Hello,

We sell science and building kits and have them made under contract. For next year we want a motorized crawling toy robot as a kit for children of 8 to 12. It should drag itself along with a lurch, and look as if it were built from household scrap. We expect 50,000 a year. Three more characters are to follow on the same powered body, so whatever gives this one its looks has to come off.

The child builds it without tools or glue, and takes it apart again. The main parts should pull off at 4 to 20 N. We'd like at least two ways of crawling from the same parts, and front and rear fittings that can change places.

Built, it must stay within 170 mm long, 100 mm wide and 95 mm high, and weigh no more than 150 g with its cells. It runs at 4.5 V on standard household cells, draws about 0.7 W while crawling, and should give two hours of play on a set. It should cross a metre of table or smooth, level floor in 15 seconds. Carpet and slopes don't matter.

Children will hold whatever moves, and turn or push it by hand with the power on or off. The drive has to survive that. Anything that sticks out should take a nudge of 5 N.

It must meet EN 71-1 and EN IEC 62115. The cells sit behind a cover that only opens with a tool, and whatever fastens it must stay with the cover. A blocked drive must not overheat, and a cell put in the wrong way round must not make contact.

Our aim is 5 euro ex works, packed, without cells. We have no preference for processes or suppliers.

Kind regards,
Product management, construction kits

## Design

## What the lurch has to lift

The robot should lie down, push itself up and forward, and lie down again. I set out the worst moment first.

- Lying on its front and rear supports, it has its axle 26 mm above the floor. The longest foot reaches 54 mm from the axle. On its own side a wheel sets this foot down last. If the child swaps the wheels left for right, it leads and lands √(54² − 26²) = 47.3 mm ahead, and I size the drive for that.
- The centre of mass lies about 24 mm ahead of the axle, and the rear support ends 56 mm behind it. At 118 g (1.16 N) the feet take 1.16 × 80/103 = 0.90 N, which asks 0.90 × 47.3 = 43 mN m.
- At the 150 g limit this becomes 54 mN m.
- A metre in 15 s is 67 mm/s.

## Crawling with one motor

| Choice | Taken | Alternative | Why it loses |
|---|---|---|---|
| Gait | two half wheels with rubber feet, hung off centre | legs on cranks | a crank and links for every leg, against the 5 euro |
| Drive | one shaft through both wheels | a motor per side | second motor and controls; steering isn't asked |
| Cells | three AAA | three AA | about 35 g more: 153 g |
| Layout | cells above the motor | cells behind the gears | their bay adds 48 mm: 193 mm |
| Reduction | worm and one spur pair | spur gears only | four stages of about 3 to 1 |
| Motor | size 130 can, moulded gears | ready metal gearmotor | dearer |

Each wheel carries ten feet over half a circle of 38 mm radius, whose centre is 16 mm from the axle. For half a turn the feet push. For the other half the body lies on a clothes iron in front and a ski behind. The ship's-wheel halves, the binocular head, the iron and the ski give the scrap look. Each side of the body also carries a hollow post.

## From 8,000 rpm to a crawl

A single-start worm drives 26 teeth, and a pinion of 10 drives 34: 26 × 3.4 = 88.4 to 1.

- **Speed:** 8,070 rpm behind cells and fuse gives 91 rpm free. With about 80 rpm under load and a stride of π × 38 = 119 mm, the ceiling is 0.16 m/s before slip.
- **Torque:** 2.4 mN m at stall × 88.4 × an efficiency of 0.35 to 0.44 gives about 75 to 95 mN m. With cells down to 1.2 V, I estimate 56 at worst. A ratio of 60 would leave 38, less than the 43 needed.

The wheel's teeth are straight, so its mould needs no turning core. Acetal runs against nylon in both meshes.

The body splits on its middle plane. Each output bearing is then a whole round hole in one shell, drawn along its axis. Ribs in both shells cradle the motor, which tilts 14 degrees.

## A clutch for curious hands

The worm resists being driven backwards, so a twisted wheel would load the teeth. The output gear therefore rides loose on a ring that is keyed to the shaft. Six dogs with 30-degree flanks drive it, and a spring holds it down with about 15 N. Under overload the gear climbs 0.6 mm and slips.

I estimate release at 62 to 77 mN m greased and 120 dry. That is above the 43 needed at worst and well below the 270 that I estimate the teeth bear. Gear, spring and washer are all held on the ring's tube, so the spring loads neither shells nor couplers. The worm wheel's tips pass the spring at 0.5 mm, which limits the spring to 7 mm across.

## Joints that children make

- **Wheels:** a round plug with two flats fits at 0 or 180 degrees only. Wheels in step or opposed give the two ways of crawling.
- **Ends:** front and rear carry the same oval plug, 19 × 6.8 mm, so head and ski can change places. Slits free a strip of each plug's floor as a spring for its barb.
- **Release:** the holding flanks lean 40 to 50 degrees to the pull, so they let go by hand.
- **Feet:** silicone tube with a 2.5 mm bore stretches over 2.8 mm pegs and stands 2.5 mm past their ends.

## Cells and wiring

A tray carries cells, contacts, switch and fuse, so it can be wired outside the body. Kerbs stand 0.4 mm proud of the contacts' dimples and hold off the flat end of a reversed cell. The lid hooks in at the front. Its M2 screw has a waist that runs free in a 1.7 mm hole, which the thread can't fall through.

There is no circuit board, which serves the cost aim. The current runs through motor, slide switch and a resettable fuse that trips at 0.5 A. Stalled on fresh cells the motor draws 4.5 V/7.85 Ω = 0.57 A. The fuse gets hot when tripped, so its legs hold it 0.9 mm off the tray. Ribs grip the red lead in a channel under the tray, clear of the gears.

## Materials and processes at 50,000 a year

| Pieces | Material | Process | What it asks of the shape |
|---|---|---|---|
| Shells, tray, lid, head, iron, ski, wheels | ABS | injection moulding | draft, cored thick places |
| Worm, output gear, couplers | acetal | injection moulding | teeth in one mould half, except the worm, parted along its axis |
| Compound gear, clutch ring | PA6 | injection moulding; ring's tube staked | teeth in one mould half |
| Four contacts | DC01, nickel plated | stamping | one 0.3 mm strip |
| Springs | spring steel | coiling | closed ends |
| Output shaft | 11SMnPb30 | sawn from flat bar, 3 × 2.5 | the section is the key |
| Feet | silicone | extruded, cut | plain tube |

Motor, switch, fuse, capacitor, screws, nut, washer and gear axle are bought.

## Order of building

1. Press the worm on the motor and solder on the capacitor. Fit out the tray.
2. Put gear, spring and washer on the clutch ring and stake its tube. Mount it on the shaft between the couplers.
3. Lay the output shaft, compound gear and axle in the right shell, and grease them.
4. Wire motor and tray in a jig and put both in together.
5. Close the left shell with four screws and fit the lid.

The child adds cells, feet, wheels, head, iron and ski. With these parts and the lid off, removing the four screws opens the drive for service.

## Check against the brief

- **Size:** met as drawn, with the wheels in step, against 170 × 100 × 95 mm. It is 145 × 83 × 77 mm standing on its feet, and 26 + 54 = 80 high when it lies down with its longest feet straight up. With the ends exchanged it is missed while crawling: the head rises to about 108 mm as the feet lift the tail. The neck must be shortened to bring the binoculars down by somewhat more than 108 − 95 = 13 mm, as the body leans; the exact drop has to be worked out, and costs some of the looks. Their rear ends then come level with the switch and must leave room for a finger. With the wheels opposed, its height while crawling is to be measured. With the wheels swapped left for right the 95 mm is missed, even with a shorter neck: when the longest feet stand 30 mm ahead of the axle, this is √(54² − 30²) = 45 mm up, the body leans back 34 degrees on the ski's tail, and the binoculars reach about 125 mm with the neck as drawn. The wheels' plugs and sockets must differ left and right, so that each wheel fits its own side only.
- **Mass:** met by estimate, 118 g of the 150 g allowed; to be weighed.
- **One metre in 15 s:** to be tested; the ceiling is 0.16 m/s.
- **4.5 V:** met, three cells in series.
- **0.7 W, two hours:** to be tested. About 0.17 A from roughly 0.8 Ah suggests over four hours.
- **Pull-off at 4 to 20 N:** to be tested.
- **No tools (but for the battery cover's screwdriver) or glue, two ways of crawling, exchangeable ends, body for later characters:** met in layout; crawling with the wheels opposed is to be tested.
- **Held or twisted wheels:** to be tested. Twisting one wheel against the other bypasses the clutch and loads the couplers' press fits; the torque that these bear has to be worked out.
- **5 N nudge:** to be tested. The ski's front is the worst place I worked out: 5 × 29 mm on a 10.6 × 1.6 section gives about 32 MPa, near ABS's yield of about 40.
- **Cover and reversed cell:** met in layout.
- **Blocked drive:** not met as drawn; to be tested with another fuse. At 1.2 V a cell the stall current is only 0.46 A, below the fuse's trip point. The fuse sits close over the motor so that the can's warmth helps it trip. That isn't enough: it must give way to a fuse that trips at any stall current the motor can't bear for long, and still carries the 0.17 A of crawling. Its rating has to be worked out and tried on used cells, and its higher resistance may cost torque: on used cells the wheels must keep the 43 mN m of the worst lift.
- **EN 71-1, EN IEC 62115:** to be tested.
- **5 euro:** not costed; parts, moulds, assembly and packing have to be priced before release. One common motor, moulded gears, no board and stamped steel contacts serve it.

The narrow iron and ski are a trade for looks: lying on them, the robot tips over on a side slope of about 8 degrees. As drawn, wheels swapped left for right also fit, and make it rear much higher; the differing plugs are to prevent that.

I haven't yet put the other fuse, the shorter neck and the differing wheel plugs into the model below. All three hold up its release: the fuse for the child's safety, the neck and the plugs for the 95 mm.

design.py (build123d, millimetres) builds the pieces and their assembly, and ends with product, the parts list, where each made piece names the folder of its shop programs. Its other words: bodies: what moves as one, the first standing still; joins: how the copies of a body hold; joints: a tree, each at 0 in the pose drawn; holds_by: the pair that keeps a setting, or hand, or load; stops: copies that meet at the end of a range; couples: gears, screws, belts and cables; rolls: how it runs on the floor; springs: their two ends; cables: drawn only; order: each copy with the way it comes from, and how far; show: about six seconds of the product at work; set: formed after fitting; along: threaded on before the wire is fixed; wobbles: wheels off centre; yearly: how many are made in a year; spec: the ratings, loads, sizes and flows of such a product; drives: what moves each axis. Part 1 of 2:

FILE: design.py
"""Rusty, a crawling toy robot: one geared motor turns two eccentric half wheels with rubber tips."""
import functools
import math

from build123d import *


# Shells, tray, lid, head, iron and ski share one origin: the output axis, on the middle plane.
# x runs to the robot's left, y to its tail, z up.
AXIS_HEIGHT = 37.9
DRAFT = 0.6
PLAY = 0.1  # each side of what is shut in between mouldings
LEAD_IN = 0.6  # at the mouth of each seat that the closing shell must find
SLOPE = math.tan(math.radians(DRAFT))
WALL = 1.4
RIB = 1.4

# Gearbox
FRONT, REAR, BOTTOM, DECK, SIDE = -52.7, 15.5, -12.2, 17.1, 12.7
MIDDLE = (FRONT + REAR) / 2
KEEL_R, DECK_R, EDGE_R, BLEND_R = 8.5, 4.0, 1.8, 1.0
LIP, LIP_TOP = 0.8, -4.5
SCORE_Y, SCORE_W, SCORE_DEPTH = -9.0, 0.6, 0.25

# Battery box and lid
BOX_FRONT, BOX_REAR, BOX_Z, BOX_HEIGHT, BOX_SIDE, BOX_R = -47.5, 10.9, 16.8, 13.9, 17.9, 6.6
SEAM_Z, SEAM_GAP = 17.2, 0.12
SEAM_FOOT, SEAM_HEAD, SEAM_KNEE = -38.9, -42.1, 22.0
LID_SCREW_Y, LID_SEAT, LID_SCREW_L, NOTCH_W, NOTCH_WALL = 8.6, 19.3, 10, 4.0, 1.0
LID_THREAD, LID_PITCH, WAIST_D, KEEPER_D, KEEPER_L = 3.5, 0.4, 1.5, 1.7, 1.2
TONGUE_X, TONGUE_W = 5.3, 4.0
TONGUE = [(-38.5, 22.8), (-38.5, 21.0), (-42.1, 20.9), (-43.9, 20.2), (-43.9, 21.1), (-42.6, 21.85), (-41.9, 22.0), (-41.9, 22.8)]

# Outside of the shells
POST_Y, POST_TIP, POST_ROOT_D, POST_TIP_D, POST_BORE, POST_FLARE = -40.5, 30.0, 10.4, 9.2, 6.8, 2.2
RAIL_FRONT, RAIL_R, RAIL_W, RAIL_TOP = -41.6, 9.3, 1.1, 14.3
RAIL_GAP, RAIL_EDGE = (49, 74), 0.3
CUP_D, CUP_BORE, CUP_TOP, CUP_SEAT, CUP_FOOT = 6.3, 4.4, 14.5, 12.1, 10.5
SCREW_SPAN, SCREW_Z, CORNER_SCREW_Z = 30.8, 8.1, 7.6
SCREWS = [(MIDDLE - SCREW_SPAN, CORNER_SCREW_Z), (MIDDLE, SCREW_Z), (MIDDLE + SCREW_SPAN, CORNER_SCREW_Z), (MIDDLE, -SCREW_Z)]
SCREW_D, SCREW_L, BOSS_D, PILOT_D, PILOT_DEPTH, CLEAR_D = 2.0, 18, 4.55, 1.6, 7.4, 2.2
HUB_HOLE, HUB_HOLE_FLOOR = 10.8, 11.5
WINDOW_W, WINDOW_H, SWITCH_Z = 6.6, 3.4, 12.9
PAD_W, PAD_H, PAD_RIDGE, PAD = 13.2, 11.0, 12.7, 0.5

# End plugs, alike at both ends, and the sockets of head and ski
PLUG_W, PLUG_H, PLUG_L, PLUG_WALL = 19.0, 6.8, 8.0, 1.2
BARB_W, BARB_H, BARB_AT, BARB_L, BARB_BACK = 3.4, 0.55, 3.5, 2.3, 40
SLIT_W, SLIT_L, STRIP_GAP, STRIP_T = 0.9, 6.9, 0.3, 1.1
SOCKET_W, SOCKET_H, SOCKET_PLAY = 22.1, 9.8, 0.1
HEAD_MOUTH, SKI_MOUTH = FRONT - PAD, REAR + PAD

# Gear train, 26 x 3.4 = 88.4 to 1
MODULE, PRESSURE_ANGLE = 0.5, 20
WORM_PITCH_D, WHEEL_TEETH, WORM_THINNING = 5.0, 26, 0.1
# The output gear's teeth give up the backlash, so that the pinion keeps tips 0.16 wide, and are longer: contact ratio 1.4, and 1.2 with all play taken up
PINION_TEETH, GEAR_TEETH, SHIFT, PINION_THINNING, GEAR_THINNING, LONGER = 10, 34, 0.3, 0.02, 0.1, 0.15
LEAD = math.pi * MODULE
WORM_CENTRES = WORM_PITCH_D / 2 + MODULE * WHEEL_TEETH / 2
WHEEL_TIP_R = MODULE * (WHEEL_TEETH / 2 + 1)
SPUR_CENTRES = MODULE * (PINION_TEETH + GEAR_TEETH) / 2
SPUR_RATIO = GEAR_TEETH / PINION_TEETH
AXLE_Z, AXLE_D, AXLE_FROM, AXLE_L, AXLE_BOSS_D, AXLE_PLAY = -3.5, 2.0, -6.0, 16, 4.0, 0.1
AXLE_Y = -math.sqrt(SPUR_CENTRES**2 - AXLE_Z**2)
WHEEL_FACE, PINION_END, END_FLOAT, WHEEL_ROOM = 2.4, 6.8, 0.15, 0.4
WEB_D, WEB_DEPTH = 9.0, 1.0
WORM_START, WORM_THREAD, MESH_AT, WORM_END, WORM_HUB_D, WORM_BORE = 2.2, 5.7, 9.0, 12.0, 3.65, 1.95  # from the motor's face

# Motor, size 130: 25 long, 20.1 x 15.1, bosses 6.15 and 10, shaft 2
CAN_L, CAN_D, CAN_FLAT, CAP_L = 25.0, 20.1, 15.1, 5.0
NOSE_D, NOSE_L, TAIL_D, TAIL_L, TAIL_FLAT = 6.15, 1.7, 10.0, 2.3, 3.55
SHAFT_D, SHAFT_OUT, SHAFT_L = 2.0, 10.0, 38.0
KNURL_D, KNURL_ROOT_D, KNURL_L, KNURL_RIBS = 2.04, 1.9, 6.0, 12
BLOCK_W, BLOCK_H, TAG_X, TAG_AT = 8.5, 1.4, 6.6, -22.5
ARMATURE_D, ARMATURE_L, ARMATURE_AT, COMMUTATOR_D = 12.8, 9.0, -10.0, 3.6
TILT, SADDLE_AT = 14, -10.0
ALONG = Vector(0, math.cos(math.radians(TILT)), math.sin(math.radians(TILT)))
ABOVE = Vector(0, -ALONG.Z, ALONG.Y)
MOTOR_FACE = Vector(0, AXLE_Y, AXLE_Z) + ABOVE * WORM_CENTRES - ALONG * MESH_AT
MOTOR_PLANE = Plane(MOTOR_FACE, x_dir=(-1, 0, 0), z_dir=ALONG)

# Output shaft and couplers. The shaft is flat bar and each coupler has two flats, so all of it fits only at 0 or 180 degrees
BAR_W, BAR_T, BAR_R, BAR_L, BAR_PRESS, BAR_END_D, BAR_CHAMFER = 3.0, 2.5, 0.5, 34.0, 0.08, 2.2, 0.7
BAR_PLAY, MOUTH_L = 0.04, 0.7
COLLAR_X, COLLAR_D, COLLAR_T, JOURNAL_D, JOURNAL_PLAY, HUB_X = 7.6, 8.4, 1.1, 6.5, 0.15, 11.9
DRIVE_D, DRIVE_FLATS, DRIVE_L, DRIVE_PLAY, LAND = 6.4, 4.9, 8.0, 0.12, 2.9
PRONG_W, PRONG_T, PRONG_L, PRONG_OUT = 2.2, 1.15, 7.0, 1.85
HOOK_H, HOOK_AT, HOOK_BACK = 0.5, 4.8, 50
SEAT_D, SEAT_PAD_D, SEAT_PAD_X = 9.4, 13.0, 10.0

# Slip clutch: gear, spring and washer ride on the ring's tube, whose end is staked, so the spring loads neither couplers nor shells
RING_D, RING_T, TUBE_D, TUBE_PLAY, GEAR_FACE = 9.0, 1.1, 5.3, 0.12, 3.5
GEAR_WEB, GEAR_HUB_D, GEAR_RIM_D = 1.7, 9.0, 12.6
DOGS, DOG_H, DOG_TIP, DOG_IN, DOG_OUT, DOG_RAMP = 6, 0.6, 0.6, 2.4, 4.0, 30
WASHER_D, WASHER_BORE, WASHER_T, STAKE_D, STAKE_T = 10.0, 5.3, 1.0, 6.6, 0.8
SPRING_D, SPRING_WIRE, SPRING_COILS, SPRING_FREE = 7.0, 0.8, 4, 12.0
CLUTCH_X = COLLAR_X - PLAY - RING_T
TUBE_L = CLUTCH_X + COLLAR_X - PLAY - STAKE_T
SPRING_L = TUBE_L - WASHER_T - GEAR_FACE
TUBE_END_R = TUBE_D / 2 - SLOPE * TUBE_L
RING_LAND = MOUTH_L + LAND - RING_T

# Battery tray and contacts, for IEC LR03: 10.5 across, 43.3 to 44.5 long, pip 3.8 across at most and 0.8 high at least
CELL_D, CELL_L, CELL_PITCH = 10.3, 44.3, 10.6
TRAY_Z, TRAY_T, TRAY_SIDE, END_WALL, END_TOP = 10.6, 1.0, 11.0, 1.1, 19.0
FLOOR = TRAY_Z + TRAY_T
CELL_Z = FLOOR + CELL_D / 2
BAY_FRONT, BAY_REAR = -42.65, 5.55
BAY, BAY_Y = BAY_REAR - BAY_FRONT, (BAY_FRONT + BAY_REAR) / 2
EAR_L, CLIP_FRONT_X, CLIP_REAR_X, CLIP_T = 2.6, 7.0, 4.0, 1.3
TOWER_W, TOWER_END, TOWER_STEP, NUT_TOP, NUT_AF, NUT_T, SHELF_T = 6.8, 11.2, 13.8, 12.5, 4.0, 1.6, 1.4
KERB_W, KERB_H, SLOT_W = 1.0, 1.2, 0.6
CELLS = [(CELL_PITCH, 1), (0, -1), (-CELL_PITCH, 1)]  # x, and 1 where the plus points to the tail
DIVIDER = [(-1.95, 0), (1.95, 0), (1.6, 1.2), (0.8, 2.1), (-0.8, 2.1), (-1.6, 1.2)]
CHANNEL = [(-0.8, 0), (0.8, 0), (0.55, 1.9), (-0.55, 1.9)]
CHANNEL_L, GRIP_D, GRIP_GAP, GRIP_PITCH, GRIPS = 43.0, 1.6, 0.85, 14.0, 3
STRIP, PLATE_SIDE, DIMPLE_D, DIMPLE_H = 0.3, 2.9, 2.2, 0.3
RAMP_W, RAMP_AT, RAMP_L, RAMP_ANGLE, BEND_R = 3.6, 2.6, 1.6, 35, 0.4  # RAMP_AT from the cell's axis
TAB_W, TAB_L, TAG_L, TAG_HOLE, TAG_HOLE_AT, TAB_PRESS, TAB_BARB = 2.4, 1.6, 3.4, 1.0, 2.25, 0.04, 0.15
# 2.2 N/mm: 2.2 N on the shortest cell and 4.9 on the longest; a reversed cell leaves it 2.4 long, and it takes no set even when solid at 2.0
COIL_D, COIL_WIRE, COIL_TURNS, COIL_FREE = 3.8, 0.4, 3, 5.0
COIL_L = BAY - CELL_L - 2 * STRIP - DIMPLE_H

# Slide switch, fuse, capacitor, leads
SWITCH_W, SWITCH_H, SWITCH_T, SWITCH_PIN, PIN_T, THROW = 11.5, 5.0, 4.0, 2.4, 0.4, 3.0
SWITCH_Y = FRONT + WALL + 0.2
SWITCH_BACK = SWITCH_Y + SWITCH_T
PIN_Y = SWITCH_BACK + SWITCH_PIN - 0.8
CHEEK_T, CHEEK_TOP, LEDGE_T, LEDGE_W = 1.1, 14.6, 0.9, 0.7
KNOB, KNOB_L = 3.0, 3.2
FUSE_D, FUSE_T, FUSE_Y, CAPACITOR_D, CAPACITOR_T, CAPACITOR_AT, WIRE_D, LEAD_D = 5.5, 2.0, -37.6, 3.6, 1.6, -17.6, 0.5, 0.9
FUSE_GAP, KINK_L, CAPACITOR_PITCH = 0.9, 1.0, 2.0

# Half wheels; their origin is the output axis in the plane of the pegs
TRACK, ECCENTRIC = 36.3, 16.0
RIM_R, RIM_IN, RIM_W, RIM_TOP = 27.9, 23.5, 5.8, 6.6
GROOVE_W, GROOVE_FLOOR = 1.8, 1.4
SPOKE_T, SPOKES = 3.6, [(0, 5.4), (180, 5.4), (240, 4.7), (300, 4.7)]
BOSS_OUT, BOSS_IN, CENTRE_D = 3.7, 3.4, 14.3
BALL_D, BALL_FACE, RECESS_D, RECESS_FLOOR, PIP_D, PIP_TOP = 14.6, 5.0, 9.2, -1.0, 4.2, 4.6
HUB_D = 9.7
PEGS, PEG_STEP, COLLAR_R = 10, 20, 28.5
PEG_D, PEG_L, PEG_ROOT_D, PEG_ROOT_L = 2.8, 7.0, 3.3, 1.5
SLEEVE_D, SLEEVE_BORE, SLEEVE_L = 5.5, 2.5, 9.5

# Head
HEAD_SPLIT, MOUTH_FACE, MOUTH_W, MOUTH_H, MOUTH_DEPTH = -68.3, -78.6, 19.6, 7.3, 0.6
NECK_W, NECK_WINDOW_W, NECK_WINDOW_TOP = 12.4, 6.6, 14.6
NECK = [(-75.9, 3.8, 0), (-75.9, 16.2, 1.5), (-68.6, 20.8, 1.5), (-61.0, 19.6, 3.0), (-67.0, 14.2, 1.0), (-67.0, 3.8, 0)]
NAPE_W = 4.6
NAPE = [(-75.8, 15.0, 0), (-75.8, 18.4, 1.5), (-70.8, 22.6, 1.0), (-70.8, 26.5, 0), (-64.3, 26.5, 0), (-64.3, 18.0, 0), (-68.0, 15.0, 0)]
EYE_X, EYE_Z, EYE_FACE, EYE_D, EYE_DEPTH = 12.0, 29.6, -88.9, 11.1, 0.8
BARREL = [(6.75, EYE_FACE, 0.6), (7.27, -71.0, 0), (7.3, HEAD_SPLIT, 0), (5.9, -65.0, 0.6), (5.3, -64.5, 0.6), (5.2, -61.5, 0.6)]
BARREL_BORE = 8.2
WING_X, WING_Z, WING_D, BRIDGE_FRONT, BRIDGE_REAR, BRIDGE_H = 8.6, 30.6, 12.6, -71.4, -64.2, 8.6
FOCUS_Z, FOCUS_D, FOCUS_NOSE_D, FOCUS_NOSE = 35.6, 6.2, 4.0, -72.8
STEM_Y, STEM_PEG_D = -66.0, 6.4
STEM_FLAT, STEM_TOP, STEM_PLAY, STEM_BORE, PILLAR_W = 2.6, 3.0, 0.25, 2.8, 9.0
CATCH_W, CATCH_T, CATCH_H, CATCH_ROOT, CATCH_TOP, CATCH_SLIT, CATCH_BACK = 2.4, 0.85, 0.4, -3.4, 1.7, 0.7, 42
WINDOW_SIDE = BARB_W / 2 + 0.3

# Iron
SOLE_Z, SOLE_T, HULL_Z = -36.4, 1.9, -32.3
SOLE = [(0, -89.4), (1.9, -88.0), (4.2, -82.0), (6.0, -73.0), (6.8, -63.0), (6.7, -53.8)]
HULL = [(0, -78.6), (1.6, -77.9), (3.3, -75.4), (4.2, -70.0), (4.4, -63.0), (4.3, -54.4)]
FRAME_W = 8.4
FRAME = [(-71.0, -33.6, 0), (-53.0, -33.6, 0), (-50.2, -31.2, 1.2), (-57.4, -16.9, 1.4), (-66.0, -16.9, 0), (-66.0, -20.6, 0), (-62.4, -20.8, 2.2), (-60.8, -28.8, 2.8), (-71.0, -28.7, 0)]
POCKET = [(-71.5, -31.7, 0.45), (-51.8, -32.0, 1.4), (-59.0, -18.8, 0.8), (-63.0, -18.8, 0.4), (-60.5, -21.8, 2.0), (-59.1, -30.4, 3.0), (-71.5, -30.5, 0.45)]
WEB = 1.6
TURRET_Y, TURRET_ROOT_D, TURRET_TOP_D, TURRET_Z, DIAL_Y, DIAL_D, DIAL_Z = -72.4, 9.0, 7.6, -28.6, -71.4, 5.3, -27.3
HANDLE = [(-63.5, 7.6, -20.45, -17.2), (-69.0, 7.0, -20.4, -17.1), (-74.5, 5.7, -20.25, -17.15), (-79.2, 4.2, -20.05, -17.3), (-80.8, 3.2, -19.8, -17.55), (-81.5, 1.4, -19.2, -18.1)]
STEM = [(3.9, -19.2, 0.4), (3.9, -15.3, 0.4), (3.4, -15.2, 0), (3.4, -14.1, 0), (4.45, -14.0, 0.4), (4.45, -6.9, 0.4), (STEM_PEG_D / 2 + 0.5, -6.8, 0), (STEM_PEG_D / 2 - 0.1, -6.2, 0)]
EYELET_Y, EYELET_Z, EYELET_L, EYELET_H, EYELET_X = -66.6, -10.5, 5.6, 4.0, 2.6
CORD_Y, CORD = -57.4, [(1.3, -17.5, 0), (1.3, -16.5, 0), (1.55, -12.7, 0.3), (1.15, -12.5, 0), (1.15, -7.0, 0)]
SPINE_W, SPINE = 1.8, [(-65.0, -17.5, 0), (CORD_Y, -17.5, 0), (CORD_Y, -7.0, 0), (-65.0, -7.0, 0)]
BRACKET_W, BRACKET = 8.4, [(-65.0, -8.0, 0), (-56.6, -7.9, 2.2), (-56.4, -4.95, 0), (-62.5, -4.95, 0), (-65.0, -6.7, 0)]
KEY_L, KEY_TOP = 1.8, -4.25

# Ski
BLADE_W, BLADE_T = 10.6, 1.6
BLADE = [(-12.4, -22.9, 0), (-6.6, -26.4, 9.0), (56.0, -15.4, 0)]
BLADE_TIP = 9.0
BOOT_W = 10.0
BOOT = [(17.2, -22.4, 0), (37.4, -19.0, 0), (37.8, 4.4, 2.5), (25.2, 4.4, 0), (25.2, -4.0, 0), (27.6, -6.0, 2.0), (27.4, -18.0, 1.5), (18.8, -18.9, 2.5)]
BOOT_POCKET = [(29.2, -13.0, 1.0), (35.8, -13.0, 1.0), (36.0, 2.7, 1.4), (27.6, 2.7, 0.8), (27.6, -3.2, 1.0), (29.3, -5.0, 1.0)]
HEEL_W, HEEL = 10.4, [(29.0, -20.4, 0), (38.2, -18.9, 0), (38.0, -14.8, 1.0), (29.0, -15.6, 1.0)]
SKI_SOCKET_L = 9.8


def outline(corners):
    """A closed outline through corners (u, v, radius)."""
    with BuildSketch() as sketch:
        with BuildLine():
            Polyline([c[:2] for c in corners], close=True)
        make_face()
        for u, v, *radius in corners:
            if radius and radius[0]:
                fillet(sketch.vertices().sort_by_distance((u, v, 0))[0], radius[0])
    return sketch.sketch


def slab(corners, width, edge=0.0, draft=DRAFT):
    """A side outline, drafted to both sides of the middle plane, with rounded edges."""
    with BuildPart() as part:
        with BuildSketch(Plane.YZ):
            add(outline(corners))
        extrude(amount=width / 2, taper=draft)
        if edge:
            fillet(part.faces().sort_by(Axis.X)[-1].edges(), edge)
        mirror(about=Plane.YZ)
    return part.part


def across(y):
    """The plane square to the robot's length at y; it looks forward."""
    return Plane.XZ.offset(-y)


@functools.cache
def gearbox_outline(inset=0.0):
    keel = KEEL_R - inset
    return outline([(FRONT + inset, BOTTOM + inset, keel), (REAR - inset, BOTTOM + inset, keel), (REAR - inset, DECK - inset), (FRONT + inset, DECK - inset)])


@functools.cache
def gearbox_half(inset=0.0):
    with BuildPart() as half:
        with BuildSketch(Plane.YZ):
            add(gearbox_outline(inset))
        extrude(amount=SIDE - inset, taper=DRAFT)
        fillet(half.faces().sort_by(Axis.X)[-1].edges().sort_by(Axis.Z)[-1], DECK_R - inset)
        rim = [e for e in half.edges() if e.center().X > SIDE - inset - 0.01 and e.center().Z < DECK - DECK_R - 1]
        brows = [e for e in half.edges() if e.center().X > 0.01 and e.center().Z > DECK - DECK_R and e.bounding_box().size.Y < 1]
        fillet(rim + brows, EDGE_R - inset)
    return half.part


@functools.cache
def box_half(inset=0.0):
    with BuildPart() as half:
        with BuildSketch(Plane.YZ):
            with Locations(((BOX_FRONT + BOX_REAR) / 2, BOX_Z)):
                SlotOverall(BOX_REAR - BOX_FRONT - 2 * inset, BOX_HEIGHT - 2 * inset)
        extrude(amount=BOX_SIDE - inset, taper=DRAFT)
        fillet(half.faces().sort_by(Axis.X)[-1].edges(), BOX_R - inset)
    return half.part


@functools.cache
def skin_half(inset=0.0):
    """One half of the drive unit, solid; with the wall as inset, the room inside it."""
    with BuildPart() as half:
        add(gearbox_half(inset))
        add(box_half(inset))
    return half.part


@functools.cache
def lid_zone(gap=0.0):
    """What lies above the lid's seam, on the left; the seam rises outward by the draft."""
    top, end = BOX_Z + BOX_HEIGHT, REAR + 5
    with BuildPart() as zone:
        with BuildSketch(Plane.YZ):
            low = SEAM_Z + gap
            add(outline([(SEAM_FOOT + gap, low), (end, low), (end, top), (SEAM_HEAD + gap, top), (SEAM_HEAD + gap, SEAM_KNEE)]))
        extrude(amount=BOX_SIDE + 1, taper=DRAFT)
    return zone.part


@functools.cache
def plug_half(inset=0.0):
    """Half of the front plug, or the room in it."""
    root, tip = (HEAD_MOUTH if inset else FRONT + WALL / 2), HEAD_MOUTH - PLUG_L + inset
    with BuildPart() as half:
        with BuildSketch(Plane.YZ):
            with Locations(((root + tip) / 2, 0)):
                Rectangle(root - tip, PLUG_H - 2 * inset)
        extrude(amount=PLUG_W / 2 - inset, taper=DRAFT)
        fillet(half.faces().sort_by(Axis.X)[-1].edges().filter_by(Axis.Y, tolerance=1), PLUG_H / 2 - inset - 0.15)
        if not inset:
            chamfer([e for e in half.faces().sort_by(Axis.Y)[0].edges() if e.center().X > 0.01], 0.5)
    return half.part


END_MIRROR = Plane.XZ.offset(-MIDDLE)


@functools.cache
def plug_slits():
    """Two slits from the seam free a strip of each plug's floor as a spring for the barb; its tip ends short of the other shell's."""
    first, second = HEAD_MOUTH - BARB_AT + 0.1 + SLIT_W / 2, HEAD_MOUTH - BARB_AT - BARB_L - 0.05 - SLIT_W / 2
    with BuildPart() as slits:
        with BuildSketch(Plane.YZ):
            with Locations((first, PLUG_WALL / 2 - PLUG_H / 2), (second, PLUG_WALL / 2 - PLUG_H / 2)):
                Rectangle(SLIT_W, PLUG_WALL + 0.6)
            with Locations((second, STRIP_T - PLUG_H / 2)):
                Rectangle(first - second, PLUG_WALL + 0.3 - STRIP_T, align=Align.MIN)
        extrude(amount=SLIT_L, taper=DRAFT)
        with Locations((0, second, -PLUG_H / 2 - BARB_H - 0.2)):
            Box(STRIP_GAP, first - second, BARB_H + PLUG_WALL + 0.3, align=Align.MIN)
        mirror(about=END_MIRROR)
    return slits.part


def funnel(width):
    """The lead-in of a seat that is width wide about v = 0 and opens at u = 0."""
    return outline([(0, -width / 2 - LEAD_IN), (2 * LEAD_IN + 0.4, 0.2 - width / 2), (2 * LEAD_IN + 0.4, width / 2 - 0.2), (0, width / 2 + LEAD_IN)])


@functools.cache
def shell_room():
    """All that the core of a shell's mould fills, before ribs and bosses."""
    return [skin_half(WALL), plug_half(PLUG_WALL), plug_half(PLUG_WALL).mirror(END_MIRROR)]


@functools.cache
def shell_half():
    """What both shells have in common, drawn as the left one."""
    rib_root = Plane.YZ.offset(SIDE - WALL / 2)
    with BuildPart() as shell:
        add(skin_half())
        blend = [e for e in shell.edges() if e.center().X > 0.01 and box_half().shell().distance_to(e @ 0.5) < 1e-3 and gearbox_half().shell().distance_to(e @ 0.5) < 1e-3]
        fillet(blend, BLEND_R)
        # Scored line round the side, broken by the rail
        with BuildPart(mode=Mode.SUBTRACT):
            with Locations((0, SCORE_Y, 0)):
                Box(4 * BOX_SIDE, SCORE_W, 4 * DECK)
                Box(4 * BOX_SIDE, SCORE_W, 2 * RAIL_R - RAIL_W, mode=Mode.SUBTRACT)
            add(skin_half(SCORE_DEPTH), mode=Mode.SUBTRACT)
        # End pad and plug with its barb, at both ends
        with BuildPart(mode=Mode.PRIVATE) as plug:
            with BuildSketch(across(FRONT + WALL / 2)):
                add(outline([(0, -PAD_RIDGE / 2), (PAD_W / 2, -PAD_H / 2, 0.8), (PAD_W / 2, PAD_H / 2, 0.8), (0, PAD_RIDGE / 2)]))
            extrude(amount=PAD + WALL / 2)
            split(bisect_by=Plane((0, HEAD_MOUTH, 0), z_dir=(-SLOPE, 1, 0)))
            add(plug_half())
            with BuildSketch(Plane.YZ):
                foot, under = HEAD_MOUTH - BARB_AT, -PLUG_H / 2
                crest = foot - BARB_H / math.tan(math.radians(BARB_BACK))
                add(outline([(foot, under + 0.2), (foot, under), (crest, under - BARB_H), (crest - 0.3, under - BARB_H), (foot - BARB_L, under), (foot - BARB_L, under + 0.2)]))
            extrude(amount=BARB_W / 2)
        add(plug.part)
        add(plug.part.mirror(END_MIRROR))
        # Raised rail round post and hub, with its gap
        with BuildPart() as rail:
            with BuildSketch(rib_root):
                with Locations((RAIL_FRONT / 2, 0)):
                    SlotCenterToCenter(-RAIL_FRONT, 2 * RAIL_R)
                    SlotCenterToCenter(-RAIL_FRONT, 2 * (RAIL_R - RAIL_W), mode=Mode.SUBTRACT)
                add(outline([(0, 0), *((2 * RAIL_R * math.cos(math.radians(a)), 2 * RAIL_R * math.sin(math.radians(a))) for a in RAIL_GAP)]), mode=Mode.SUBTRACT)
            extrude(amount=RAIL_TOP - rib_root.origin.X)
            fillet(rail.edges().group_by(Axis.X)[-1], RAIL_EDGE)
        # Screw cups
        with BuildPart() as cups:
            with BuildSketch(Plane.YZ.offset(CUP_FOOT)):
                with Locations(*SCREWS):
                    Circle(CUP_D / 2)
            extrude(amount=CUP_TOP - CUP_FOOT, taper=DRAFT)
            fillet(cups.edges().group_by(Axis.X)[-1], RAIL_EDGE)
        # Hollow side post
        with BuildSketch(Plane.XY.offset(0)):
            add(outline([(SIDE - 0.5, POST_Y), (SIDE, POST_Y), (SIDE, POST_Y + POST_BORE / 2 - 0.25), (POST_TIP, POST_Y + POST_BORE / 2, 0.3), (POST_TIP, POST_Y + POST_TIP_D / 2, 0.4),
                         (SIDE, POST_Y + POST_ROOT_D / 2, POST_FLARE), (SIDE, POST_Y + POST_ROOT_D / 2 + POST_FLARE + 0.1), (SIDE - 0.5, POST_Y + POST_ROOT_D / 2 + POST_FLARE + 0.1)]))
        revolve(axis=Axis((0, POST_Y, 0), (1, 0, 0)))
        add(shell_room(), mode=Mode.SUBTRACT)
        add(plug_slits(), mode=Mode.SUBTRACT)
        add(lid_zone(), mode=Mode.SUBTRACT)
        # Screw bosses, each tied to the nearest wall
        with BuildSketch(rib_root):
            with Locations(*SCREWS):
                Circle(BOSS_D / 2)
            with Locations((MIDDLE, BOTTOM + WALL + 0.3)):
                Rectangle(BOSS_D * 0.7, WALL + 0.6)
            with Locations((FRONT + WALL + 0.4, CORNER_SCREW_Z), (REAR - WALL - 0.4, CORNER_SCREW_Z)):
                Rectangle(WALL + 0.8, BOSS_D * 0.9)
            with Locations(Location((MOTOR_FACE.Y, MOTOR_FACE.Z), TILT)), Locations((RIB / 2, NOSE_D / 2 - 0.7)):
                Rectangle(BOSS_D * 0.65, BOSS_D * 0.85, align=Align.MIN)
        extrude(amount=-rib_root.origin.X, taper=DRAFT)
        # The lowest one gives way to the worm wheel
        with BuildSketch(Plane.YZ):
            with Locations((AXLE_Y, AXLE_Z)):
                Circle(WHEEL_TIP_R + WHEEL_ROOM)
            with Locations(SCREWS[-1]):
                Circle(BOSS_D / 2 + 0.2, mode=Mode.INTERSECT)
        extrude(amount=WHEEL_FACE / 2 + WHEEL_ROOM, mode=Mode.SUBTRACT)
        # Motor cradle: a wall for each boss and a saddle round the can
        with BuildPart(mode=Mode.ADD):
            with BuildSketch(rib_root):
                with Locations(Location((MOTOR_FACE.Y, MOTOR_FACE.Z), TILT)):
                    with Locations((RIB / 2 + PLAY, 0), (SADDLE_AT, 0)):
                        Rectangle(RIB, 4 * CAN_FLAT)
                    with Locations((-CAN_L - PLAY - RIB / 2, TAIL_D / 2 + 1.6)):
                        Rectangle(RIB, 2 * CAN_FLAT, align=(Align.CENTER, Align.MAX))
                add(gearbox_outline(WALL / 2), mode=Mode.INTERSECT)
                with Locations((MIDDLE, TRAY_Z)):
                    Rectangle(REAR - FRONT, DECK, align=(Align.CENTER, Align.MIN), mode=Mode.SUBTRACT)
            extrude(amount=-rib_root.origin.X, taper=DRAFT)
            add(gearbox_half(WALL / 3), mode=Mode.INTERSECT)
            with BuildSketch(MOTOR_PLANE.offset(SADDLE_AT)):
                Circle(CAN_D / 2 + 0.05)
                flat = CAN_FLAT / 2 + 0.03
                add(outline([(-CAN_D, -flat + SLOPE * 13), (1, -flat - SLOPE * 8), (1, flat + SLOPE * 8), (-CAN_D, flat - SLOPE * 13)]), mode=Mode.INTERSECT)
            extrude(amount=RIB, both=True, mode=Mode.SUBTRACT)
            with BuildSketch(MOTOR_PLANE.offset(-CAN_L)):
                Circle(TAIL_D / 2 + 0.025)
            extrude(amount=TAIL_L, both=True, mode=Mode.SUBTRACT)
            # Lead-ins: for the can's flats, its tail boss, its two ends, and the tray's edge
            for along, width in ((SADDLE_AT, CAN_FLAT), (-CAN_L, TAIL_D)):
                with BuildSketch(MOTOR_PLANE.offset(along)):
                    add(funnel(width), rotation=180)
                extrude(amount=TAIL_L, both=True, mode=Mode.SUBTRACT)
            with BuildSketch(Plane(MOTOR_FACE - ALONG * CAN_L / 2, x_dir=(1, 0, 0), z_dir=-ABOVE)):
                add(funnel(CAN_L + 2 * PLAY))
            extrude(amount=CAN_FLAT / 2 + 0.4, both=True, mode=Mode.SUBTRACT)
            with BuildSketch(across(MIDDLE)):
                with Locations((0, TRAY_Z + TRAY_T / 2)):
                    add(funnel(TRAY_T))
            extrude(amount=MIDDLE - FRONT, both=True, mode=Mode.SUBTRACT)
        with BuildSketch(MOTOR_PLANE):
            Circle(NOSE_D / 2 + 0.025)
            add(funnel(NOSE_D - 0.4), rotation=180)
        extrude(amount=NOSE_L + 0.1, both=True, mode=Mode.SUBTRACT)
        # Forks for the tray's ears, with flared mouths
        for y, mouth in ((BAY_FRONT - END_WALL - EAR_L / 2 - 0.3, CLIP_FRONT_X), (BAY_REAR + END_WALL + EAR_L / 2 + 0.3, CLIP_REAR_X)):
            slot, deep = TRAY_T + 2 * PLAY, rib_root.origin.X - mouth
            with BuildPart():
                with BuildSketch(rib_root):
                    with Locations((y, TRAY_Z + TRAY_T / 2)):
                        Rectangle(EAR_L, slot + 2 * CLIP_T)
                extrude(amount=-deep, taper=DRAFT)
                with BuildSketch(across(y)):
                    with Locations((mouth, TRAY_Z + TRAY_T / 2)):
                        add(outline([(0, -slot / 2 - SLOPE * deep), (deep, -slot / 2), (deep, slot / 2), (0, slot / 2 + SLOPE * deep)]))
                        add(funnel(slot))
                extrude(amount=EAR_L, both=True, mode=Mode.SUBTRACT)
        # The deck runs on inside, over the switch, and backs the tray's front wall against the cells' springs
        with BuildPart():
            with BuildSketch(Plane.XY.offset(DECK - WALL)):
                edge, root = BAY_FRONT - END_WALL - PLAY, BOX_SIDE - WALL
                add(outline([(0, BOX_FRONT), (root, BOX_FRONT), (root, edge), (2 * LEAD_IN, edge - SLOPE * root), (0, edge - LEAD_IN)]))
            extrude(amount=WALL)
            with BuildSketch(across(BOX_FRONT)):
                add(outline([(0, DECK - WALL + 0.2), (root, DECK - WALL + 0.2 - SLOPE * root), (root, DECK), (0, DECK - SLOPE * root)]))
            extrude(amount=BOX_FRONT - BAY_FRONT, mode=Mode.INTERSECT)
            add(box_half(WALL / 2), mode=Mode.INTERSECT)
        # Shelf on the rear boss, which keeps the lid's nut in the tray
        with BuildSketch(rib_root):
            with Locations((LID_SCREW_Y - CLEAR_D / 2, TRAY_Z - PLAY)):
                Rectangle(SCREWS[2][0] - LID_SCREW_Y + CLEAR_D / 2, SHELF_T, align=(Align.MIN, Align.MAX))
        extrude(amount=-rib_root.origin.X, taper=DRAFT)
        with BuildSketch(Plane.XY.offset(TRAY_Z)):
            with Locations((0, LID_SCREW_Y - 0.3)):
                RectangleRounded(SCREW_D + 0.6, SCREW_D + 1.2, 0.5)
        extrude(amount=-SHELF_T - 2 * PLAY, mode=Mode.SUBTRACT)
        with BuildSketch(across(LID_SCREW_Y + 1.0)):
            with Locations((0, TRAY_Z + TRAY_T / 2)):
                add(funnel(TRAY_T))
        extrude(amount=-SCREWS[2][0] + LID_SCREW_Y, mode=Mode.SUBTRACT)
        # Output bearing
        with BuildSketch(rib_root):
            Circle(SEAT_PAD_D / 2)
        extrude(amount=SEAT_PAD_X - rib_root.origin.X, taper=DRAFT)
        with BuildSketch(rib_root):
            Circle(SEAT_D / 2)
        extrude(amount=COLLAR_X + COLLAR_T + END_FLOAT - rib_root.origin.X, taper=DRAFT)
        with BuildSketch(Plane.XY):
            bore, mouth = (JOURNAL_D + JOURNAL_PLAY) / 2, COLLAR_X + COLLAR_T + END_FLOAT
            add(outline([(mouth, 0), (RAIL_TOP, 0), (RAIL_TOP, HUB_HOLE / 2), (HUB_HOLE_FLOOR, HUB_HOLE / 2), (HUB_HOLE_FLOOR, bore), (mouth + 0.3, bore), (mouth, bore + 0.3)]))
        revolve(axis=Axis.X, mode=Mode.SUBTRACT)
        # Bores of the cups, switch window, notch for the tray's tower
        with BuildSketch(Plane.YZ.offset(CUP_SEAT)):
            with Locations(*SCREWS):
                Circle(CUP_BORE / 2)
        extrude(amount=BOX_SIDE - CUP_SEAT, taper=-DRAFT, mode=Mode.SUBTRACT)
        with BuildSketch(across(FRONT + WALL + 0.15)):
            add(outline([(0, SWITCH_Z - WINDOW_H / 2 - 0.04), (WINDOW_W / 2, SWITCH_Z - WINDOW_H / 2), (WINDOW_W / 2, SWITCH_Z + WINDOW_H / 2), (0, SWITCH_Z + WINDOW_H / 2 + 0.04)]))
        extrude(amount=2 * WALL, mode=Mode.SUBTRACT)
        with BuildSketch(Plane.XY.offset(TOWER_STEP + 0.6)):
            add(outline([(0, BAY_REAR), (TOWER_W / 2 + 0.1, BAY_REAR), (TOWER_W / 2 + 0.1, TOWER_END + 0.1), (0, TOWER_END + 0.14)]))
        extrude(amount=BOX_R, mode=Mode.SUBTRACT)
    return shell.part


def seam_lip(outer, inner):
    """The strip between two insets of the gearbox's outline, along its keel."""
    with BuildSketch() as strip:
        add(gearbox_outline(outer))
        add(gearbox_outline(inner), mode=Mode.SUBTRACT)
        with Locations((MIDDLE, LIP_TOP + (inner > WALL) * 0.1)):
            Rectangle(2 * (REAR - FRONT), 2 * DECK, align=(Align.CENTER, Align.MIN), mode=Mode.SUBTRACT)
    return strip.sketch


def axle_boss(face, floor):
    """A boss from the left wall in to x = face, with a blind seat for the gear axle down to x = floor."""
    root, r, bore = SIDE - WALL / 2, AXLE_BOSS_D / 2, AXLE_D / 2
    with BuildPart() as boss:
        with BuildSketch(Plane.XY.offset(AXLE_Z)):
            add(outline([(x, AXLE_Y + y) for x, y in [(root, 0), (root, r + SLOPE * (root - face)), (face, r), (face, bore + 0.3), (face + 0.3, bore + SLOPE * (floor - face)), (floor, bore), (floor, 0)]]))
        revolve(axis=Axis((0, AXLE_Y, AXLE_Z), (1, 0, 0)))
    return boss.part


def make_left_shell():
    with BuildPart() as shell:
        add(shell_half())
        add(axle_boss(PINION_END + END_FLOAT, AXLE_FROM + AXLE_L + 0.3))
        with BuildSketch(Plane.YZ):
            add(seam_lip(WALL / 2 + 0.05, WALL))
        extrude(amount=-LIP)
        with BuildSketch(Plane.YZ):
            with Locations(*SCREWS):
                Circle(CLEAR_D / 2 + SLOPE * CUP_SEAT)
        extrude(amount=CUP_SEAT, taper=DRAFT, mode=Mode.SUBTRACT)
    return shell.part


def make_right_shell():
    # Its outside mirrors the left shell's, with blind cups
    with BuildPart() as shell:
        add(shell_half())
        add(axle_boss(WHEEL_FACE / 2 + END_FLOAT, -AXLE_FROM))
        with BuildSketch(Plane.YZ):
            add(seam_lip(WALL / 2 - 0.05, WALL + 0.01))
        extrude(amount=LIP + 0.1, mode=Mode.SUBTRACT)
        with BuildSketch(Plane.YZ):
            with Locations(*SCREWS):
                Circle(PILOT_D / 2 + SLOPE * PILOT_DEPTH / 2)
        extrude(amount=PILOT_DEPTH, taper=DRAFT, mode=Mode.SUBTRACT)
        with BuildSketch(Plane.YZ):
            with Locations(*SCREWS):
                Circle(CLEAR_D / 2)
        extrude(amount=0.4, taper=35, mode=Mode.SUBTRACT)
        with BuildSketch(Plane.YZ.offset(CUP_SEAT)):
            with Locations(*SCREWS):
                Circle(CLEAR_D / 2)
        extrude(amount=PILOT_DEPTH + WALL - CUP_SEAT, taper=1, mode=Mode.SUBTRACT)
        mirror(about=Plane.YZ, mode=Mode.REPLACE)
    return shell.part


@functools.cache
def lid_body(inset=0.0):
    with BuildPart() as body:
        with Locations((0, (BOX_FRONT + BOX_REAR) / 2, BOX_Z)):
            Box(2 * (BOX_SIDE - inset), BOX_REAR - BOX_FRONT - 0.2 - 2 * inset, BOX_HEIGHT - 0.2 - 2 * inset)
        fillet(body.edges(), BOX_R - inset)
    return body.part


@functools.cache
def lid_space():
    with BuildPart() as space:
        add(lid_zone(SEAM_GAP))
        mirror(about=Plane.YZ)
    return space.part


def make_lid():
    notch = Plane.XY.offset(BOX_Z + BOX_HEIGHT / 2)
    with BuildPart() as lid:
        add(lid_body())
        add(lid_body(WALL), mode=Mode.SUBTRACT)
        # Wall round the screw's notch
        with BuildPart():
            with BuildSketch(notch):
                with Locations((0, LID_SCREW_Y + NOTCH_W)):
                    SlotCenterToCenter(2 * NOTCH_W, NOTCH_W + 2 * NOTCH_WALL, rotation=90)
            extrude(amount=-BOX_HEIGHT / 2, taper=1)
            add(lid_body(WALL / 2), mode=Mode.INTERSECT)
        add(lid_space(), mode=Mode.INTERSECT)
        with BuildSketch(notch):
            with Locations((0, LID_SCREW_Y + NOTCH_W)):
                SlotCenterToCenter(2 * NOTCH_W, NOTCH_W, rotation=90)
        extrude(amount=LID_SEAT - notch.origin.Z, taper=1, mode=Mode.SUBTRACT)
        # The screw's tip cuts its way through a land narrower than its thread; then its waist runs free there, and it can't be lost
        with Locations((0, LID_SCREW_Y, LID_SEAT)):
            CounterSinkHole(KEEPER_D / 2, CLEAR_D / 2, counter_sink_angle=2 * math.degrees(math.atan2((CLEAR_D - KEEPER_D) / 2, LID_SEAT - SEAM_Z - SEAM_GAP - KEEPER_L)))
        # Two tongues that hook under the shells' roof
        with BuildSketch(Plane.YZ.offset(TONGUE_X), Plane.YZ.offset(-TONGUE_X)):
            add(outline(TONGUE))
        extrude(amount=TONGUE_W / 2, both=True)
    return lid.part


# Where the contacts' tabs go through the tray's floor: (x, y of the wall, the way that the plate faces)
BRIDGES = [(-CELL_PITCH / 2, BAY_FRONT, 1), (CELL_PITCH / 2, BAY_REAR, -1)]
ENDS = [(CELL_PITCH / 2, BAY_FRONT, 1), (-CELL_PITCH / 2, BAY_REAR, -1)]


@functools.cache
def switch_seat():
    """The room for the switch in the tray's pocket, open to the front and upward."""
    with BuildPart() as seat:
        with BuildSketch(Plane.XY.offset(SWITCH_Z - SWITCH_H / 2)):
            with Locations((0, SWITCH_BACK)):
                Rectangle(SWITCH_W, 2 * SWITCH_T, align=(Align.CENTER, Align.MAX))
        extrude(amount=SWITCH_H, taper=-DRAFT)
        with BuildSketch(Plane.XY.offset(CHEEK_TOP - LEAD_IN)):
            with Locations((0, SWITCH_BACK)):
                Rectangle(SWITCH_W, 2 * SWITCH_T, align=(Align.CENTER, Align.MAX))
        extrude(amount=LEAD_IN, taper=-30)
    return seat.part

def make_tray():
    base = Plane.XY.offset(TRAY_Z)
    front, rear, cheek = BAY_FRONT - END_WALL, BAY_REAR + END_WALL, SWITCH_W / 2 + CHEEK_T
    with BuildPart() as tray:
        # Floor with four ears, bevelled where they enter the shells' forks
        with BuildSketch(base):
            side = [(SWITCH_W / 2, front, 0), (SWITCH_W / 2, front - EAR_L, 0), (TRAY_SIDE, front - EAR_L, 0.5), (TRAY_SIDE, rear + EAR_L, 0.5)]
            add(outline(side + [(-x, y, r) for x, y, r in reversed(side)]))
        extrude(amount=TRAY_T)
        with BuildSketch(across(rear), across(front - EAR_L)):
            for way in (1, -1):
                add(outline([(way * TRAY_SIDE, FLOOR - 0.35), (way * TRAY_SIDE, FLOOR), (way * (TRAY_SIDE - 0.7), FLOOR)]))
        extrude(amount=-EAR_L, mode=Mode.SUBTRACT)
        # End walls, which back the contacts; the rear one is low under the lid's notch
        with BuildSketch(base):
            with Locations((0, BAY_FRONT - END_WALL / 2)):
                Rectangle(2 * TRAY_SIDE, END_WALL)
            with Locations((0, BAY_REAR + END_WALL / 2)):
                Rectangle(2 * TRAY_SIDE, END_WALL)
                Rectangle(TOWER_W - 0.2, END_WALL, mode=Mode.SUBTRACT)
        extrude(amount=END_TOP - TRAY_Z, taper=DRAFT)
        # Tower for the lid's nut
        for end, top in ((TOWER_END, SEAM_Z + SEAM_GAP), (LID_SCREW_Y + NUT_AF / 2 + END_WALL, TOWER_STEP)):
            with BuildSketch(base):
                with Locations((0, BAY_REAR)):
                    Rectangle(TOWER_W, end - BAY_REAR, align=(Align.CENTER, Align.MIN))
            extrude(amount=top - TRAY_Z, taper=DRAFT)
        with BuildSketch(base):
            with Locations((0, LID_SCREW_Y)):
                RegularPolygon(NUT_AF / 2 + 0.1, 6, major_radius=False)
        extrude(amount=NUT_TOP - NUT_T - TRAY_Z, taper=20, mode=Mode.SUBTRACT)
        with BuildSketch(Plane.XY.offset(NUT_TOP)):
            with Locations((0, LID_SCREW_Y)):
                RegularPolygon(NUT_AF / 2 - 0.03, 6, major_radius=False)
        extrude(amount=-NUT_T, mode=Mode.SUBTRACT)
        with Locations((0, LID_SCREW_Y, SEAM_Z)):
            Hole(CLEAR_D / 2)
        # Pocket for the switch: two cheeks, a stop on each, and a ledge across, so that it is wired on the tray and goes in with it
        with BuildPart():
            with BuildSketch(base):
                stop = THROW + 1.2
                add(outline([(SWITCH_W / 2, SWITCH_Y + 0.2), (cheek, SWITCH_Y + 0.2), (cheek, front + 0.3), (SWITCH_W / 2, front + 0.3),
                             (SWITCH_W / 2, SWITCH_BACK + CHEEK_T), (stop, SWITCH_BACK + CHEEK_T), (stop, SWITCH_BACK), (SWITCH_W / 2, SWITCH_BACK)]))
                mirror(about=Plane.YZ)
            extrude(amount=CHEEK_TOP - TRAY_Z, taper=DRAFT)
            with BuildSketch(base):
                with Locations((0, SWITCH_BACK - LEDGE_W)):
                    Rectangle(2 * cheek, LEDGE_W + CHEEK_T, align=(Align.CENTER, Align.MIN))
            extrude(amount=SWITCH_Z - SWITCH_H / 2 - LEDGE_T - TRAY_Z)
            add(switch_seat(), mode=Mode.SUBTRACT)
        # Kerbs carry the contacts, and keep the flat end of a reversed cell off the dimple
        with BuildSketch(Plane.XY.offset(FLOOR)):
            with Locations((0, BAY_FRONT + KERB_W / 2 - 0.1), (0, BAY_REAR - KERB_W / 2 + 0.1)):
                Rectangle(2 * TRAY_SIDE - 0.1, KERB_W + 0.2)
        extrude(amount=KERB_H)
        # Dividers between the cells, hollow underneath; three pairs of ribs in the right one grip the red lead
        with BuildSketch(across(BAY_Y)):
            with Locations((CELL_PITCH / 2, FLOOR), (-CELL_PITCH / 2, FLOOR)):
                add(outline(DIVIDER))
        extrude(amount=BAY / 2 - KERB_W, both=True)
        with BuildPart(mode=Mode.SUBTRACT):
            with BuildSketch(across(BAY_Y)):
                with Locations((CELL_PITCH / 2, TRAY_Z), (-CELL_PITCH / 2, TRAY_Z)):
                    add(outline(CHANNEL))
            extrude(amount=CHANNEL_L / 2, both=True)
            with BuildSketch(base):
                with Locations((-CELL_PITCH / 2, BAY_Y)), GridLocations(GRIP_D + GRIP_GAP, GRIP_PITCH, 2, GRIPS):
                    Circle(GRIP_D / 2)
            extrude(amount=CHANNEL[2][1], mode=Mode.SUBTRACT)
        # Slots for the contacts' tabs, each with a rib that presses the tab to the wall
        with BuildSketch(base):
            with Locations(*[(x, y + way * SLOT_W / 2) for x, y, way in BRIDGES + ENDS]):
                Rectangle(TAB_W - TAB_PRESS, SLOT_W)
            with Locations(*[(x, y + way * SLOT_W) for x, y, way in BRIDGES + ENDS]):
                Circle(SLOT_W - STRIP + TAB_PRESS / 2, mode=Mode.SUBTRACT)
        extrude(amount=TRAY_T + KERB_H, mode=Mode.SUBTRACT)
    return tray.part


# A contact is drawn as the cell sees it: x across from its tab, y up from the tray's floor, z out from the wall
CONTACT_AXIS = CELL_D / 2
RAMP_X, RAMP_FOOT = -CELL_PITCH / 2, CONTACT_AXIS + RAMP_AT
BRIDGE_DIMPLES, END_DIMPLES = [RAMP_X, -RAMP_X], [RAMP_X]


def contact_outline(right, tab):
    """A plate that stands on the kerb, the tongue of its ramp above, and a tab of that length below, whose barbs bite into the tray."""
    left, top, tip = RAMP_X - PLATE_SIDE, RAMP_FOOT - STRIP, RAMP_FOOT + 2 * RAMP_L
    edge = [(TAB_W / 2 - 0.3, -tab), (TAB_W / 2, -tab + 0.5), (TAB_W / 2, -TRAY_T / 2), (TAB_W / 2 + TAB_BARB, 0), (TAB_W / 2, 0), (TAB_W / 2, KERB_H)]
    plate = [(right - 0.8, KERB_H), (right, KERB_H + 0.8)] if right > TAB_W else [(right, KERB_H)]
    plate += [(right, top), (RAMP_X + RAMP_W / 2, top), (RAMP_X + RAMP_W / 2, tip), (RAMP_X - RAMP_W / 2, tip), (RAMP_X - RAMP_W / 2, top), (left, top), (left, KERB_H + 0.8), (left + 0.8, KERB_H)]
    return edge + plate + [(-x, y) for x, y in reversed(edge)]


BRIDGE_OUTLINE = contact_outline(PLATE_SIDE - RAMP_X, TAB_L)
REAR_BRIDGE_OUTLINE = [(-x, y) for x, y in reversed(BRIDGE_OUTLINE)]
END_OUTLINE = contact_outline(TAB_W / 2 + 0.4, TAG_L)


def contact(corners, dimples, hole):
    """A dimple meets a cell's pip or centres a spring; the ramp leads the pip down to it."""
    lean = math.radians(RAMP_ANGLE)
    with BuildPart() as part:
        with BuildSketch(Plane.YZ):
            with BuildLine():
                FilletPolyline([(-TAG_L, STRIP / 2), (RAMP_FOOT, STRIP / 2), (RAMP_FOOT + RAMP_L * math.cos(lean), STRIP / 2 - RAMP_L * math.sin(lean))], radius=BEND_R + STRIP / 2)
            trace(line_width=STRIP)
        extrude(amount=CELL_PITCH, both=True)
        with BuildSketch():
            add(outline(corners))
            if hole:
                with Locations((0, -TAG_HOLE_AT)):
                    Circle(TAG_HOLE / 2, mode=Mode.SUBTRACT)
        extrude(amount=RAMP_L, both=True, mode=Mode.INTERSECT)
        for level, mode in ((STRIP, Mode.ADD), (0, Mode.SUBTRACT)):
            with Locations(*[(x, CONTACT_AXIS, level) for x in dimples]):
                Cone(DIMPLE_D / 2 + DIMPLE_H, DIMPLE_D / 2, DIMPLE_H, align=(Align.CENTER, Align.CENTER, Align.MIN), mode=mode)
    return part.part


def make_bridge_contact():
    return contact(BRIDGE_OUTLINE, BRIDGE_DIMPLES, False)


def make_rear_bridge_contact():
    """The front one's mirror image, since its plus lies on the other hand."""
    return contact(REAR_BRIDGE_OUTLINE, BRIDGE_DIMPLES, False)


def make_end_contact():
    return contact(END_OUTLINE, END_DIMPLES, True)


def coil(outer, wire, length):
    with BuildPart() as spring:
        with BuildSketch():
            Circle(outer / 2)
            Circle(outer / 2 - wire, mode=Mode.SUBTRACT)
        extrude(amount=length)
    return spring.part


def make_cell_spring():
    return coil(COIL_D, COIL_WIRE, COIL_L)


def teeth(count, shift, thinning, addendum=1.0, dedendum=1.25):
    """An involute gear's outline, with a tooth on +x."""
    pitch, pressure = MODULE * count / 2, math.radians(PRESSURE_ANGLE)
    base, tip, root = pitch * math.cos(pressure), pitch + MODULE * (addendum + shift), pitch - MODULE * (dedendum - shift)
    involute = lambda a: math.tan(a) - a
    half = (LEAD / 2 + 2 * shift * MODULE * math.tan(pressure) - thinning) / (2 * pitch) + involute(pressure)
    start = max(base, root + 0.05)
    flank = [(r, half - involute(math.acos(base / r))) for r in (start + (tip - start) * f for f in (0, 0.15, 0.4, 0.7, 1))]
    spot = lambda r, a: (r * math.cos(a), r * math.sin(a))
    step, foot = 2 * math.pi / count, flank[0][1] + 0.06 / root
    with BuildSketch() as sketch:
        with BuildLine():
            for a in (k * step for k in range(count)):
                for side in (-1, 1):
                    Line(spot(root, a + side * foot), spot(start, a + side * flank[0][1]))
                    Spline([spot(r, a + side * t) for r, t in flank])
                ThreePointArc(spot(tip, a - flank[-1][1]), spot(tip, a), spot(tip, a + flank[-1][1]))
                ThreePointArc(spot(root, a + foot), spot(root, a + step / 2), spot(root, a + step - foot))
        make_face()
    return sketch.sketch


def make_worm():
    """Single start, right hand; z is measured from the motor's face, and a groove lies on +y where it meets the wheel."""
    pitch, slope = WORM_PITCH_D / 2, math.tan(math.radians(PRESSURE_ANGLE))
    tip, root = pitch + MODULE, pitch - 1.25 * MODULE
    width = lambda r: (LEAD / 2 + WORM_THINNING) / 2 + (r - pitch) * slope
    with BuildPart(mode=Mode.PRIVATE) as groove:
        with BuildLine():
            path = Helix(LEAD, LEAD, pitch)
        with BuildSketch(Plane.XZ):
            add(outline([(root, -width(root)), (tip + 0.1, -width(tip + 0.1)), (tip + 0.1, width(tip + 0.1)), (root, width(root))]))
        sweep(path=path, is_frenet=True)
    bore = WORM_BORE / 2
    with BuildPart() as worm:
        with BuildSketch(Plane.XZ):
            add(outline([(bore + 0.3, WORM_START), (WORM_HUB_D / 2, WORM_START), (WORM_HUB_D / 2, WORM_THREAD), (tip, WORM_THREAD + 0.8),
                         (tip, WORM_END - 0.6), (WORM_HUB_D / 2, WORM_END), (bore - 0.35, WORM_END), (bore - 0.3, SHAFT_OUT), (bore, SHAFT_OUT), (bore, WORM_START + 0.3)]))
        revolve(axis=Axis.Z)
        for turn in range(-3, 3):
            with Locations((0, 0, MESH_AT + LEAD * (turn - 0.25))):
                add(groove.part, mode=Mode.SUBTRACT)
    return worm.part


def make_compound_gear():
    """Worm wheel and pinion in one, guided by the axle along its whole length.

    The wheel's teeth are straight, as toy gears are, and leave one half of the mould whole; the worm bears on them 0.7 off their middle.
    """
    with BuildPart() as gear:
        with BuildSketch():
            add(teeth(WHEEL_TEETH, 0, WORM_THINNING))
        extrude(amount=WHEEL_FACE / 2, both=True)
        with BuildSketch(Plane.XY.offset(WHEEL_FACE / 2)):
            add(teeth(PINION_TEETH, SHIFT, PINION_THINNING, dedendum=1.25 + LONGER))
        extrude(amount=PINION_END - WHEEL_FACE / 2)
        with BuildSketch(Plane.XY.offset(-WHEEL_FACE / 2)):
            Circle(WEB_D / 2)
            Circle(AXLE_BOSS_D / 2 + 0.2, mode=Mode.SUBTRACT)
        extrude(amount=WEB_DEPTH, mode=Mode.SUBTRACT)
        with BuildSketch(Plane.XZ):
            bore, low = (AXLE_D + AXLE_PLAY) / 2, -WHEEL_FACE / 2
            add(outline([(0, low), (bore + 0.3, low), (bore, low + 0.3), (bore, PINION_END - 0.3), (bore + 0.3, PINION_END), (0, PINION_END)]))
        revolve(axis=Axis.Z, mode=Mode.SUBTRACT)
    return gear.part


def dogs(extra=0.0):
    """The clutch's teeth, standing on z = 0; under overload their flanks push the gear along the ring's tube."""
    with BuildPart() as tooth:
        with BuildSketch(Plane.YZ.offset(DOG_IN - extra)):
            run = 1 / math.tan(math.radians(DOG_RAMP))
            foot, tip = DOG_TIP / 2 + DOG_H * run, DOG_TIP / 2 - extra * run
            add(outline([(-foot, 0), (foot, 0), (tip, DOG_H + extra), (-tip, DOG_H + extra)]))
        extrude(amount=DOG_OUT - DOG_IN + 2 * extra)
    return [tooth.part.rotate(Axis.Z, 360 * k / DOGS) for k in range(DOGS)]


def make_output_gear():
    """z runs from its clutch face toward the spring. It slides on a round bore that carries no torque."""
    with BuildPart() as gear:
        with BuildSketch():
            add(teeth(GEAR_TEETH, -SHIFT, GEAR_THINNING, addendum=1 + LONGER))
        extrude(amount=GEAR_FACE)
        with BuildSketch(Plane.XZ):
            bore = (TUBE_D + TUBE_PLAY) / 2
            add(outline([(0, 0), (bore + 0.3, 0), (bore, 0.3), (bore - SLOPE * GEAR_FACE, GEAR_FACE), (0, GEAR_FACE)]))
            add(outline([(GEAR_HUB_D / 2, GEAR_FACE), (GEAR_HUB_D / 2 + 0.1, GEAR_WEB, 0.4), (GEAR_RIM_D / 2 - 0.1, GEAR_WEB, 0.4), (GEAR_RIM_D / 2, GEAR_FACE)]))
        revolve(axis=Axis.Z, mode=Mode.SUBTRACT)
        add(dogs(0.1), mode=Mode.SUBTRACT)
    return gear.part


def bar_section(play=0.0):
    with BuildSketch() as section:
        RectangleRounded(BAR_W + play, BAR_T + play, BAR_R + play / 2)
    return section.sketch


def bar_mouth(z):
    """The lead-in of a bore for the shaft, which opens at z."""
    with BuildPart() as mouth:
        for level, play in ((z, MOUTH_L), (z + MOUTH_L, 0)):
            with BuildSketch(Plane.XY.offset(level)):
                add(bar_section(play))
        loft()
    return mouth.part


def clutch_ring(end):
    """A flange with the dogs on z = 0, and a tube that is keyed on the shaft; end: the corners of its far end, as (radius, z)."""
    with BuildPart() as ring:
        with BuildSketch(Plane.XZ):
            add(outline([(0, -RING_T), (RING_D / 2, -RING_T), (RING_D / 2, 0), (TUBE_D / 2, 0), (TUBE_END_R, TUBE_L), *end, (0, end[-1][1])]))
        revolve(axis=Axis.Z)
        add(dogs())
        # The bore fits the shaft under the gear, and is drafted beyond
        with BuildSketch(Plane.XY.offset(RING_LAND)) as bore:
            add(bar_section(BAR_PLAY))
        extrude(amount=-RING_LAND - RING_T, mode=Mode.SUBTRACT)
        extrude(bore.sketch, amount=end[-1][1] - RING_LAND, taper=-DRAFT, mode=Mode.SUBTRACT)
        add(bar_mouth(-RING_T), mode=Mode.SUBTRACT)
    return ring.part


def make_clutch_ring():
    return clutch_ring([(STAKE_D / 2, TUBE_L), (STAKE_D / 2 - 0.3, TUBE_L + STAKE_T)])


def clutch_ring_blank():
    """As moulded: the tube is longer by what staking spreads into its head."""
    bore = bar_section(BAR_PLAY + 2 * SLOPE * (TUBE_L - RING_LAND)).area
    stock = STAKE_T * (math.pi * (STAKE_D / 2 - 0.15) ** 2 - bore) / (math.pi * (TUBE_END_R - 0.02) ** 2 - bore)
    return clutch_ring([(TUBE_END_R - SLOPE * stock, TUBE_L + stock)])


def make_clutch_spring():
    return coil(SPRING_D, SPRING_WIRE, SPRING_L)


def make_output_shaft():
    with BuildPart() as shaft:
        with BuildSketch():
            add(bar_section())
        extrude(amount=BAR_L / 2, both=True)
        with BuildSketch(Plane.XZ):
            end, r = BAR_L / 2, BAR_END_D / 2
            add(outline([(0, -end), (r, -end), (r + BAR_CHAMFER, BAR_CHAMFER - end), (r + BAR_CHAMFER, end - BAR_CHAMFER), (r, end), (0, end)]))
        revolve(axis=Axis.Z, mode=Mode.INTERSECT)
    return shaft.part


def drive_section(play=0.0):
    """The wheel's plug: round, with two flats."""
    with BuildSketch() as section:
        Circle((DRIVE_D + play) / 2)
        Rectangle(2 * DRIVE_D, DRIVE_FLATS + play, mode=Mode.INTERSECT)
    return section.sketch


def make_coupler():
    """z is the distance from the robot's middle plane."""
    with BuildPart() as coupler:
        with BuildSketch(Plane.XZ):
            top = COLLAR_X + COLLAR_T
            add(outline([(0, COLLAR_X), (COLLAR_D / 2, COLLAR_X), (COLLAR_D / 2, top), (JOURNAL_D / 2, top), (JOURNAL_D / 2, HUB_X), (0, HUB_X)]))
        revolve(axis=Axis.Z)
        with BuildSketch(Plane.XY.offset(HUB_X)):
            add(drive_section())
        extrude(amount=DRIVE_L, taper=DRAFT)
        chamfer(coupler.faces().sort_by(Axis.Z)[-1].edges(), 0.4)
        # Two prongs; either one clicks into the window under the hub, so the wheel goes on at 0 or 180 degrees
        with BuildSketch(Plane.YZ):
            root = HUB_X + DRIVE_L
            foot, tip = root + HOOK_AT, root + PRONG_L
            crest = foot + HOOK_H / math.tan(math.radians(HOOK_BACK))
            add(outline([(PRONG_OUT - PRONG_T, root), (PRONG_OUT, root), (PRONG_OUT, foot), (PRONG_OUT + HOOK_H, crest), (PRONG_OUT + HOOK_H, crest + 0.3), (PRONG_OUT - 0.3, tip), (PRONG_OUT - PRONG_T, tip)]))
            mirror(about=Plane.YZ)
        extrude(amount=PRONG_W / 2, both=True)
        with BuildSketch(Plane.XY.offset(BAR_L / 2 - LAND)) as bore:
            add(bar_section(-BAR_PRESS))
        extrude(amount=LAND, mode=Mode.SUBTRACT)
        extrude(bore.sketch, amount=COLLAR_X + LAND - BAR_L / 2, taper=-DRAFT, mode=Mode.SUBTRACT)
        add(bar_mouth(COLLAR_X), mode=Mode.SUBTRACT)
    return coupler.part
